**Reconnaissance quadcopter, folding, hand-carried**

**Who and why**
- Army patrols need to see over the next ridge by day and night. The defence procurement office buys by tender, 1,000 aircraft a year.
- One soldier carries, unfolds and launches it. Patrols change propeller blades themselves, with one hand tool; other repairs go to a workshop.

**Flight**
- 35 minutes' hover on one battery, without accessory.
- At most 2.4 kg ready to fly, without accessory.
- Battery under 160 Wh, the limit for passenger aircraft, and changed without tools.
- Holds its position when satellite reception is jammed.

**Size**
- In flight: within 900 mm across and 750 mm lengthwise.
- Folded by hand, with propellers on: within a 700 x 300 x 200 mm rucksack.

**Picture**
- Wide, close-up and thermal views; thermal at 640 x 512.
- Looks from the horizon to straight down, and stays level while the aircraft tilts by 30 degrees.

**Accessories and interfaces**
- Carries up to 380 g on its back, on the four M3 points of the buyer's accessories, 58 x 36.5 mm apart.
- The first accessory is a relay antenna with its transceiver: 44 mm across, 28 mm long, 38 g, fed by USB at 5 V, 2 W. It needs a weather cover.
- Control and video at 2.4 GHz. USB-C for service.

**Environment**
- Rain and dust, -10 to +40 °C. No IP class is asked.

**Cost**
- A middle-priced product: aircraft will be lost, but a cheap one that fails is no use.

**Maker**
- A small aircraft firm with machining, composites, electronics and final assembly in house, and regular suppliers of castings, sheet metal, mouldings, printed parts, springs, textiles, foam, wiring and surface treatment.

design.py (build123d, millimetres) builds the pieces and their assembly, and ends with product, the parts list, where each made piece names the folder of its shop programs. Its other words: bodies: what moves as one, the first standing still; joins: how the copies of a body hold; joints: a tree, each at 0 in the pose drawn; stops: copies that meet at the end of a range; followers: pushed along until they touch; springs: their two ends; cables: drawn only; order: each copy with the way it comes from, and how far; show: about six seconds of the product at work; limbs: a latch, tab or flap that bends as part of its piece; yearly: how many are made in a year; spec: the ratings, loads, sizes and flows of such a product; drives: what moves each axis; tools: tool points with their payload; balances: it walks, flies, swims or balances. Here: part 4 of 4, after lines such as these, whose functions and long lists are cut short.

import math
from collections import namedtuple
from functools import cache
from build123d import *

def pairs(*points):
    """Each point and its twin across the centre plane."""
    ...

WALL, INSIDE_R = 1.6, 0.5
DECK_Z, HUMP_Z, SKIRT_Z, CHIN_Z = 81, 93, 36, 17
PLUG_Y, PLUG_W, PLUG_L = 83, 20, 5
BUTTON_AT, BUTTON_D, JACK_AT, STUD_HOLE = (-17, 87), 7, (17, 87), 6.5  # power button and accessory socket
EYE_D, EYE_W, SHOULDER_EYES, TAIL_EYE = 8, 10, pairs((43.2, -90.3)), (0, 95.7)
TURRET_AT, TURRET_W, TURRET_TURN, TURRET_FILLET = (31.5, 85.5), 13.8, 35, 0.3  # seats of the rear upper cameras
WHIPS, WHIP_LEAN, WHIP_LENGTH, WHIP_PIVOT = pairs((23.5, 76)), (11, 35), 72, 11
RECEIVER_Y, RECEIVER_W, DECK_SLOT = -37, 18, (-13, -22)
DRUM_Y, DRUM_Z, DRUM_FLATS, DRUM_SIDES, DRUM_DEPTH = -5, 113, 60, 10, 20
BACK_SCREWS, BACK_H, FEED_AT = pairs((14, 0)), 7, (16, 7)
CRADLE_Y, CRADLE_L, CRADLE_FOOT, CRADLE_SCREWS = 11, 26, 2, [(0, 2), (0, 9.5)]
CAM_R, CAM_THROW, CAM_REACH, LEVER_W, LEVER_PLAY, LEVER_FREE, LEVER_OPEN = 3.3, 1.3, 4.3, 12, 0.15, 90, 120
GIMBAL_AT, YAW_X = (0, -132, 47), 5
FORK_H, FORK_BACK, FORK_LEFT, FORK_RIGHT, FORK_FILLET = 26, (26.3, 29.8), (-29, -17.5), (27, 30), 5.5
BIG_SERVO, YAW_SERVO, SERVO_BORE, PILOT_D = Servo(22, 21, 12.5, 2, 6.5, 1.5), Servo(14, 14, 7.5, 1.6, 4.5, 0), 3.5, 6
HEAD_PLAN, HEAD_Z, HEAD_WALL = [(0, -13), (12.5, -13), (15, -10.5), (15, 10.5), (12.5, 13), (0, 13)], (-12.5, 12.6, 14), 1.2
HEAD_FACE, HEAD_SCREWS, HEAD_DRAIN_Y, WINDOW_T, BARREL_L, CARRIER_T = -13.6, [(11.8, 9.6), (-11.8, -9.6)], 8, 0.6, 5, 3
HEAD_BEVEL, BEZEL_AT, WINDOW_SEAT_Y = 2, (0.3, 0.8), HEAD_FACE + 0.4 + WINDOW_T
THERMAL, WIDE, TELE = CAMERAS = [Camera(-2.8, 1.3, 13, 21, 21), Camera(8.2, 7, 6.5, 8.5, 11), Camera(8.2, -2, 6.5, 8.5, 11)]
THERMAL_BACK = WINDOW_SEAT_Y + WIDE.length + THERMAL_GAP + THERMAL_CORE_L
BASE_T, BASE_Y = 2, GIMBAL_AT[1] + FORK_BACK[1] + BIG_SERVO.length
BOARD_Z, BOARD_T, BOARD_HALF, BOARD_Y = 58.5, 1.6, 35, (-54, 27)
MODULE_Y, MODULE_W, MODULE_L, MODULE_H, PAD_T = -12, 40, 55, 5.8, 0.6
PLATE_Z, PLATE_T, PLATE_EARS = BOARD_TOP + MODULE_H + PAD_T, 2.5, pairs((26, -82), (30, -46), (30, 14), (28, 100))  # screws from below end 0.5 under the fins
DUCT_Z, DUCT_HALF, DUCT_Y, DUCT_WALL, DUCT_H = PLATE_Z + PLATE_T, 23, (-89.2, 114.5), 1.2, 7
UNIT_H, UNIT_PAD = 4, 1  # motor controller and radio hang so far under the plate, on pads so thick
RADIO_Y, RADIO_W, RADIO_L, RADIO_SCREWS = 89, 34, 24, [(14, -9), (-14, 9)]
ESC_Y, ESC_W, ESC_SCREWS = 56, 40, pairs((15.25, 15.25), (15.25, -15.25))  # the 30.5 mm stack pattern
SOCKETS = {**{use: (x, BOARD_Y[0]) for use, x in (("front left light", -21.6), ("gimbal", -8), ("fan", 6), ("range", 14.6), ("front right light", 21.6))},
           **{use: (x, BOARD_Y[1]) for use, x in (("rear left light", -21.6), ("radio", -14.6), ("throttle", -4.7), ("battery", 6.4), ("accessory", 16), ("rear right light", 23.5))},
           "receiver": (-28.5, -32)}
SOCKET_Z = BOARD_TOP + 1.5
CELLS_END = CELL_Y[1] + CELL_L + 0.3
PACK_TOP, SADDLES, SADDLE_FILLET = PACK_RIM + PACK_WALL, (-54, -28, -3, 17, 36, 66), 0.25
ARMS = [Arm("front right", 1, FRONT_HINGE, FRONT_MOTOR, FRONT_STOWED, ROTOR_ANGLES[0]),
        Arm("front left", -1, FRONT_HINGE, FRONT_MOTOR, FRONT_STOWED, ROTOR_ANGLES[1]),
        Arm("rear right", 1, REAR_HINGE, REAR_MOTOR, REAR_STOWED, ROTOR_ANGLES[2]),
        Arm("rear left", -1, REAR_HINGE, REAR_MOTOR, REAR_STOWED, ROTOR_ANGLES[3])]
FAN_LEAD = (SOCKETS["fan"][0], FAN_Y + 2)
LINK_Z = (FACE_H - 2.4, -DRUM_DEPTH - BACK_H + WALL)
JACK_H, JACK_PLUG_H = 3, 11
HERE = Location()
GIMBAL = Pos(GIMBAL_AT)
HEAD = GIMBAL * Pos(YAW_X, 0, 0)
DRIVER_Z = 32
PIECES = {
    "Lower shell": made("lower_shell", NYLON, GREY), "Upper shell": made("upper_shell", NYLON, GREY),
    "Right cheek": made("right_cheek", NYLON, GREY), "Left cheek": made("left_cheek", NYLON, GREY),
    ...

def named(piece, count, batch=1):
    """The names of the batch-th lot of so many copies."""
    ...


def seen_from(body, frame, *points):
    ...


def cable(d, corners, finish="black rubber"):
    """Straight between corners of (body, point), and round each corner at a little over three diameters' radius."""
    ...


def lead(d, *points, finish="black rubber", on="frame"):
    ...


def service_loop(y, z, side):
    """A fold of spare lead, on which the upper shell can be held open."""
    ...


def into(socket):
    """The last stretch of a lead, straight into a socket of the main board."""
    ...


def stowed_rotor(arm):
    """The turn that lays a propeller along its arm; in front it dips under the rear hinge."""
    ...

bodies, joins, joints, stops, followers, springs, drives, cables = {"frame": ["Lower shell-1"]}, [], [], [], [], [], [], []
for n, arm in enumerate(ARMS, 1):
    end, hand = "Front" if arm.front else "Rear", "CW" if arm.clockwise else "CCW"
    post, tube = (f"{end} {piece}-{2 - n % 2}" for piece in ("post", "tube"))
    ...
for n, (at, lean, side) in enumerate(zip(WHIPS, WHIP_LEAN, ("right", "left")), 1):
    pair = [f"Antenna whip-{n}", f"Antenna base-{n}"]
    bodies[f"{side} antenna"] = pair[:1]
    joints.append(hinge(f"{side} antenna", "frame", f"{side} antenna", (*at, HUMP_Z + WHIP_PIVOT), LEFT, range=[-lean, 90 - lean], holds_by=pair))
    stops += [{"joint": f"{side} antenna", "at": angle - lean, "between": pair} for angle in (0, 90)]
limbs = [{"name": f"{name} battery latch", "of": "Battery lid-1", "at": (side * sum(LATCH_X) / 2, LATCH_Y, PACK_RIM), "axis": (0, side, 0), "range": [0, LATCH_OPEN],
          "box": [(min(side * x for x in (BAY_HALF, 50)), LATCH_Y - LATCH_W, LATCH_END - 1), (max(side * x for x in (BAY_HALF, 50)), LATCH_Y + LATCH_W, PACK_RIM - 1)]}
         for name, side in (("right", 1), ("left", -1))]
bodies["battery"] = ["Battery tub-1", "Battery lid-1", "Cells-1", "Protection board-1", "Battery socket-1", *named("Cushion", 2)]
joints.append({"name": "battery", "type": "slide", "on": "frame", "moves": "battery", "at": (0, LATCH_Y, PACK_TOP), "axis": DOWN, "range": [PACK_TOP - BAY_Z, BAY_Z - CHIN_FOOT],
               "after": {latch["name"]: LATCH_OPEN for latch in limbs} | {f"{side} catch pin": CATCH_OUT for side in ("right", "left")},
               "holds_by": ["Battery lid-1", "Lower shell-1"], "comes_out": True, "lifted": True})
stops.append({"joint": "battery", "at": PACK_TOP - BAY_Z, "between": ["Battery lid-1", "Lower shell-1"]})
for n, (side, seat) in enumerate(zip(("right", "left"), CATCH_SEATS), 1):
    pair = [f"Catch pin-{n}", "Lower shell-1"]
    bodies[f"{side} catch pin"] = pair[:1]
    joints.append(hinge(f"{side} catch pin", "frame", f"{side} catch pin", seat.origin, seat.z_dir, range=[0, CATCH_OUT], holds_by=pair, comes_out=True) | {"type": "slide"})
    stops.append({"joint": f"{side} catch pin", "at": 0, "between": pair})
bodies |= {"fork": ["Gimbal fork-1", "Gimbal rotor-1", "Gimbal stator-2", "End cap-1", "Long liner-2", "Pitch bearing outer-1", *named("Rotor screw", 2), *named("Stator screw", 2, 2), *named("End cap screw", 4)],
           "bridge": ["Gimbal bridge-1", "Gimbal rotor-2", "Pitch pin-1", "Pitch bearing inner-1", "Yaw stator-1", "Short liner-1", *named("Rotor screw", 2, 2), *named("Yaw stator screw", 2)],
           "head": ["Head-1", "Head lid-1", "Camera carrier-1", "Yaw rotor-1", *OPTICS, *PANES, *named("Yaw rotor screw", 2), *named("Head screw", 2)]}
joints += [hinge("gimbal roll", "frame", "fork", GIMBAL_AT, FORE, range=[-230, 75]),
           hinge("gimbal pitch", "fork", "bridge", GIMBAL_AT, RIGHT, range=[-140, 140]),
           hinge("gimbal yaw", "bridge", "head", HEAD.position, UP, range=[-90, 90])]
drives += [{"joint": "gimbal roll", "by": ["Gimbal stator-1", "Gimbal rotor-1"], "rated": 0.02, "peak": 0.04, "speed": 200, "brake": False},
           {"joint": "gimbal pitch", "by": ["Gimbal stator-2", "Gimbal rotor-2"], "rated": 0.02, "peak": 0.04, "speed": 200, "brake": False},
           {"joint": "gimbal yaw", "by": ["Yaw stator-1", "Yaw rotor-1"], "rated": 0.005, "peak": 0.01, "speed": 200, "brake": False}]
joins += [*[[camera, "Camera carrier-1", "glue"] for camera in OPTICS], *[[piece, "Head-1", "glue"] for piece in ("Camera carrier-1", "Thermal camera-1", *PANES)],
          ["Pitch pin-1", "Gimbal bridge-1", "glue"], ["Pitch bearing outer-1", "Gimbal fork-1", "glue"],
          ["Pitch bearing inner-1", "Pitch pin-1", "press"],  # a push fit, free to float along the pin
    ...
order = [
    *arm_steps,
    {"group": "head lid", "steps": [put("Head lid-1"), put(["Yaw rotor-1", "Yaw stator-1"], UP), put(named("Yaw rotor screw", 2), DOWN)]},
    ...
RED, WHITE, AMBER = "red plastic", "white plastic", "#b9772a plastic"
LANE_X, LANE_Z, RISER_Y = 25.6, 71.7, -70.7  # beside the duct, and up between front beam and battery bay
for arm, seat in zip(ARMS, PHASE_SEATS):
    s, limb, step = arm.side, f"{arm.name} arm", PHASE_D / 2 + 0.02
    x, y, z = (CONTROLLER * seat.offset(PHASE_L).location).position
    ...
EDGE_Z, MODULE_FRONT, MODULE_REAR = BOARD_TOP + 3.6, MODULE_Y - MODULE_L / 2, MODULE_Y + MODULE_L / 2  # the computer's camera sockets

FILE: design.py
ESC_FRONT, UNIT_Z = ESC_Y - ESC_W / 2, PLATE_Z - UNIT_H
for s, colour in ((1, RED), (-1, "black rubber")):
    whip, turret, eye = (pairs(at)[s < 0] for at in (WHIPS[0], TURRET_AT, SHOULDER_EYES[0]))
    cables += [lead(3, (s * 25, CELLS_END + 1.5, 40), (s * 18, CELLS_END + 1.5, 38), finish=colour, on="battery"),
               lead(3, (s * 5, CELLS_END + 2.5, 41), (s * 5, PLUG_Y, PACK_TOP - 8), finish=colour, on="battery"),
               lead(3, (s * 4.5, PLUG_Y - PLUG_L / 2, 56.7), (s * 4.5, 76, 56.7), (s * 4.5, 68, UNIT_Z - 1), finish=colour),
               lead(1.4, (SOCKETS["battery"][0] + s, ESC_FRONT, UNIT_Z + 0.5), (SOCKETS["battery"][0] + s, BOARD_Y[1], SOCKET_Z), finish=colour),
               lead(1.1, (*whip, HUMP_Z - 6), (*whip, 81), (s * 25.2, 92.5, 79), (s * 25.2, 92.5, UNIT_Z + 0.8), (s * RADIO_W / 2, 92.5, UNIT_Z + 0.8)),
               lead(0.8, (*turret, HUMP_Z - WALL - 6), (*turret, 80), (s * 25, 80, 73), (s * 25, 80, 65.8), (s * 21, 75, 65.8), (s * 21, 28, 65.8), (s * 12.5, 21, EDGE_Z), (s * 12.5, MODULE_REAR, EDGE_Z)),
               lead(0.8, (eye[0] - s * EYE_W / 2, eye[1], 38), (s * 26, eye[1], 38), (s * 26, -74 - s, 34 + s), *service_loop(-74 - s, 34 + s, -s), (s * 13.2, RISER_Y, 53 + s),
                    (s * 13.2, RISER_Y, EDGE_Z), (s * 13.2, MODULE_FRONT, EDGE_Z))]
DRIVER_Y, SLOT_X, SLOT_Y = BASE_Y + BASE_T + 3, *DECK_SLOT
cables += [lead(0.8, (-3, SLOT_Y + 1, 88.4), (-3, SLOT_Y + 1, 84), (SLOT_X - 3, SLOT_Y + 1, 78.3), (-28.2, SLOT_Y + 1, 78.3), (-28.2, SLOT_Y + 1, EDGE_Z), (-MODULE_W / 2, SLOT_Y + 1, EDGE_Z)),
           lead(0.8, (*TAIL_EYE, SKIRT_Z + WALL + 6), (*TAIL_EYE, 47), *service_loop(TAIL_EYE[1], 47, 1)[:2], (-12, TAIL_EYE[1], 57.3), (-12, 78, 57.3), (-10, 74, 57.3), (-10, 34, 57.3), (-10, 30, 65), (-10, MODULE_REAR, EDGE_Z)),
           lead(1.2, (*BUTTON_AT, HUMP_Z - WALL - 6), (*BUTTON_AT, 80), (-28, 88, 79), (-28, 88, 59.5), (-DUCT_HALF, PLUG_Y + 2, 59.5)),
           lead(1, (0, PLUG_Y, PACK_TOP - 8), (0, CELLS_END + 2, 42), finish=WHITE, on="battery"),  # the button's pair, on the middle blades
           lead(1.5, (0, 7.4, 18.5), (0, 12, 15), (0, 74, 15), (0, CELLS_END + 1, 17), finish=WHITE, on="battery"),  # cell taps and thermistor
           lead(1.2, (SOCKETS["throttle"][0], ESC_FRONT, UNIT_Z), *into("throttle"), finish=WHITE),
           lead(1, (*FAN_LEAD, DUCT_Z), (*FAN_LEAD, SOCKET_Z), into("fan")[1], finish=RED),
           lead(1.2, (-6, RECEIVER_Y + RECEIVER_W / 2, 82.5), (-6, SLOT_Y - 0.6, 82.5), (SLOT_X - 4, SLOT_Y - 0.6, 78.4), (-28.5, SLOT_Y - 0.6, 78.4), (-28.5, SLOT_Y - 0.6, SOCKET_Z),
                into("receiver")[1], finish=WHITE),
           lead(1.2, (-9, RADIO_Y + 4, UNIT_Z), (-9, RADIO_Y, 61.2), (-9, 38, 61.2), *into("radio"), finish=WHITE),
           lead(1.2, (10.5, -91.4, 71.2), (DUCT_HALF, -91.4, 71.2), (27.5, -88.5, 65.6), (14.6, -78, 65.6), *into("range"), finish=WHITE),
           lead(1.2, (*JACK_AT, HUMP_Z - 6), (*JACK_AT, 81), (27, 85, 80), (27, 85, 65.7), (22.4, 75, 65.7), (22.4, 34.4, 65.7), (16, 32.5, 62.1), into("accessory")[1], finish=WHITE),
           lead(1.2, (FEED_AT[0], DRUM_Y - LINK_Z[1], DRUM_Z + FEED_AT[1]), (FEED_AT[0], 30, DRUM_Z + FEED_AT[1]), (*JACK_AT, 110), (*JACK_AT, HUMP_Z + JACK_PLUG_H), finish="#b9b08a plastic"),
           lead(1.5, (-8, DRIVER_Y, DRIVER_Z), (-8, -79.5, DRIVER_Z), *service_loop(-79.5, DRIVER_Z, 1), (-8, RISER_Y, 52), (-8, RISER_Y, SOCKET_Z), into("gimbal")[1], finish=WHITE),
           lead(0.4, (0, DRIVER_Y - 1, DRIVER_Z + 4), (0, DRIVER_Y - 1, GIMBAL_AT[2] - BIG_SERVO.spread), (0, BASE_Y, GIMBAL_AT[2] - BIG_SERVO.spread), finish=AMBER),
           lead(0.4, (4, DRIVER_Y, DRIVER_Z - 2), (4, -77.2, DRIVER_Z - 2), *service_loop(-77.2, DRIVER_Z - 2, -1), (0, RISER_Y, 50), (0, RISER_Y, EDGE_Z), (0, MODULE_FRONT, EDGE_Z), finish=AMBER)]

# The gimbal's flexible circuit, as five strips side by side; it is bonded to fork and bridge, and its spare turns in each hollow shaft are drawn straight
FLEX_Z, FLEX_X = (THERMAL.z + THERMAL.body / 2 + HEAD_Z[1]) / 2, THERMAL.x + THERMAL.body / 2 + 2  # in the head it runs over the thermal core, and down behind and beside it
FLEX_TAILS = [[(THERMAL.x, THERMAL_BACK + 1.4, FLEX_Z), (THERMAL.x, THERMAL_BACK + 1.4, THERMAL.z), (THERMAL.x, THERMAL_BACK, THERMAL.z)],
              *[[(FLEX_X, y, FLEX_Z), (FLEX_X, y, camera.z), (FLEX_X, WINDOW_SEAT_Y + camera.length, camera.z)] for camera, y in ((WIDE, 4), (TELE, 5))]]
for k in range(5):
    w = 0.4 * (2 - k)
    legs = [seen_from("frame", HERE, (w, DRIVER_Y, DRIVER_Z + 2), (w, DRIVER_Y + 2.5, DRIVER_Z + 6), (w, DRIVER_Y + 2.5, GIMBAL_AT[2])),
            seen_from("fork", GIMBAL, *[(x, y, w) for x, y in ((0, 25.7), (-11, 25.9), (-15, 23.2), (-18.6, 26.8), (-29.3, 15.3), (-31, 13.2))]),
            seen_from("fork", GIMBAL, (-31, 6.5, 3.6 + w), (-31, 0, w)) + seen_from("bridge", GIMBAL, *[(x, w, z) for x, z in ((-13.5, 0), (-13.5, 13), (-11.5, 15.2))]),
            seen_from("bridge", GIMBAL, *[(x, y + w, z) for x, y, z in ((-11.2, 0, 18.8), (-8.6, 0, 19.8), (-6, 0, 24), (0.5, 3, 24), (YAW_X, 0, 24.2))])]
    ends = [(2, seen_from("fork", GIMBAL, (-31, 0, BIG_SERVO.spread), (FORK_LEFT[0], 0, BIG_SERVO.spread))), (3, seen_from("bridge", GIMBAL, (-10, w, 15.75), (-6.8, w, 15.75), (-4.5, w, 18), (-2, w, 19.5))),
            *[(4, seen_from("head", HEAD, (0, 0, FLEX_Z), *tail)) for tail in FLEX_TAILS]]
    shared, last = ends[k]
    cables.append(cable(0.4, [corner for leg in legs[:shared] for corner in leg] + last))


def flying(turns, seconds, **gimbal):
    """All four rotors run, two each way, while the gimbal looks about."""
    rotors = {f"{arm.name} rotor": -arm.sense * 360 * turns for arm in ARMS}
    return {"move": rotors | {f"gimbal {axis}": angle for axis, angle in gimbal.items()}, "seconds": seconds, "steady": True}


def stowing(turns):
    """The propellers stop along the arms, and the front arms are freed, folded and clamped before the rear ones."""
    rotors = {f"{arm.name} rotor": stowed_rotor(arm) - arm.sense * 360 * turns for arm in ARMS}
    steps = [{"move": rotors, "seconds": 0.3}]
    for pair in (ARMS[:2], ARMS[2:]):
        for joint, angle, seconds in (("lever", LEVER_FREE, 0.2), ("fold", pair[0].sweep, 0.7), ("lever", 0, 0.2)):
            steps.append({"move": {f"{arm.name} {joint}": angle for arm in pair}, "seconds": seconds})
    return steps


product = {
    "name": "Folding reconnaissance quadcopter",
    "yearly": 1000,
    "pieces": PIECES, "bodies": bodies, "joins": joins, "joints": joints, "stops": stops, "followers": followers, "springs": springs, "limbs": limbs,
    "drives": drives, "cables": cables, "order": order,
    "balances": True,
    "tools": [{"on": "Head-1", "at": tuple((HEAD * Pos(0, HEAD_FACE, 0)).position), "payload_kg": 0},
              {"on": "Upper shell-1", "at": (0, CRADLE_Y, DECK_Z), "payload_kg": 0.38}],
    "show": [flying(1, 0.8, pitch=35, yaw=-50), flying(3, 1.1, pitch=35, yaw=50), flying(5, 1, pitch=90, yaw=0),
             flying(7, 1, pitch=-55, roll=35), flying(8, 0.7, pitch=0, roll=0), *stowing(8)],
    "spec": {"grams": 2115, "volts": 18.5, "watts": 266, "run_hours": 0.58,
             "loads": [{"on": pod, "newtons": 11, "way": tuple(arm.pod.z_dir), "at": tuple(arm.pod.origin)} for pod, arm in zip(named("Motor pod", 4), ARMS)]},
}
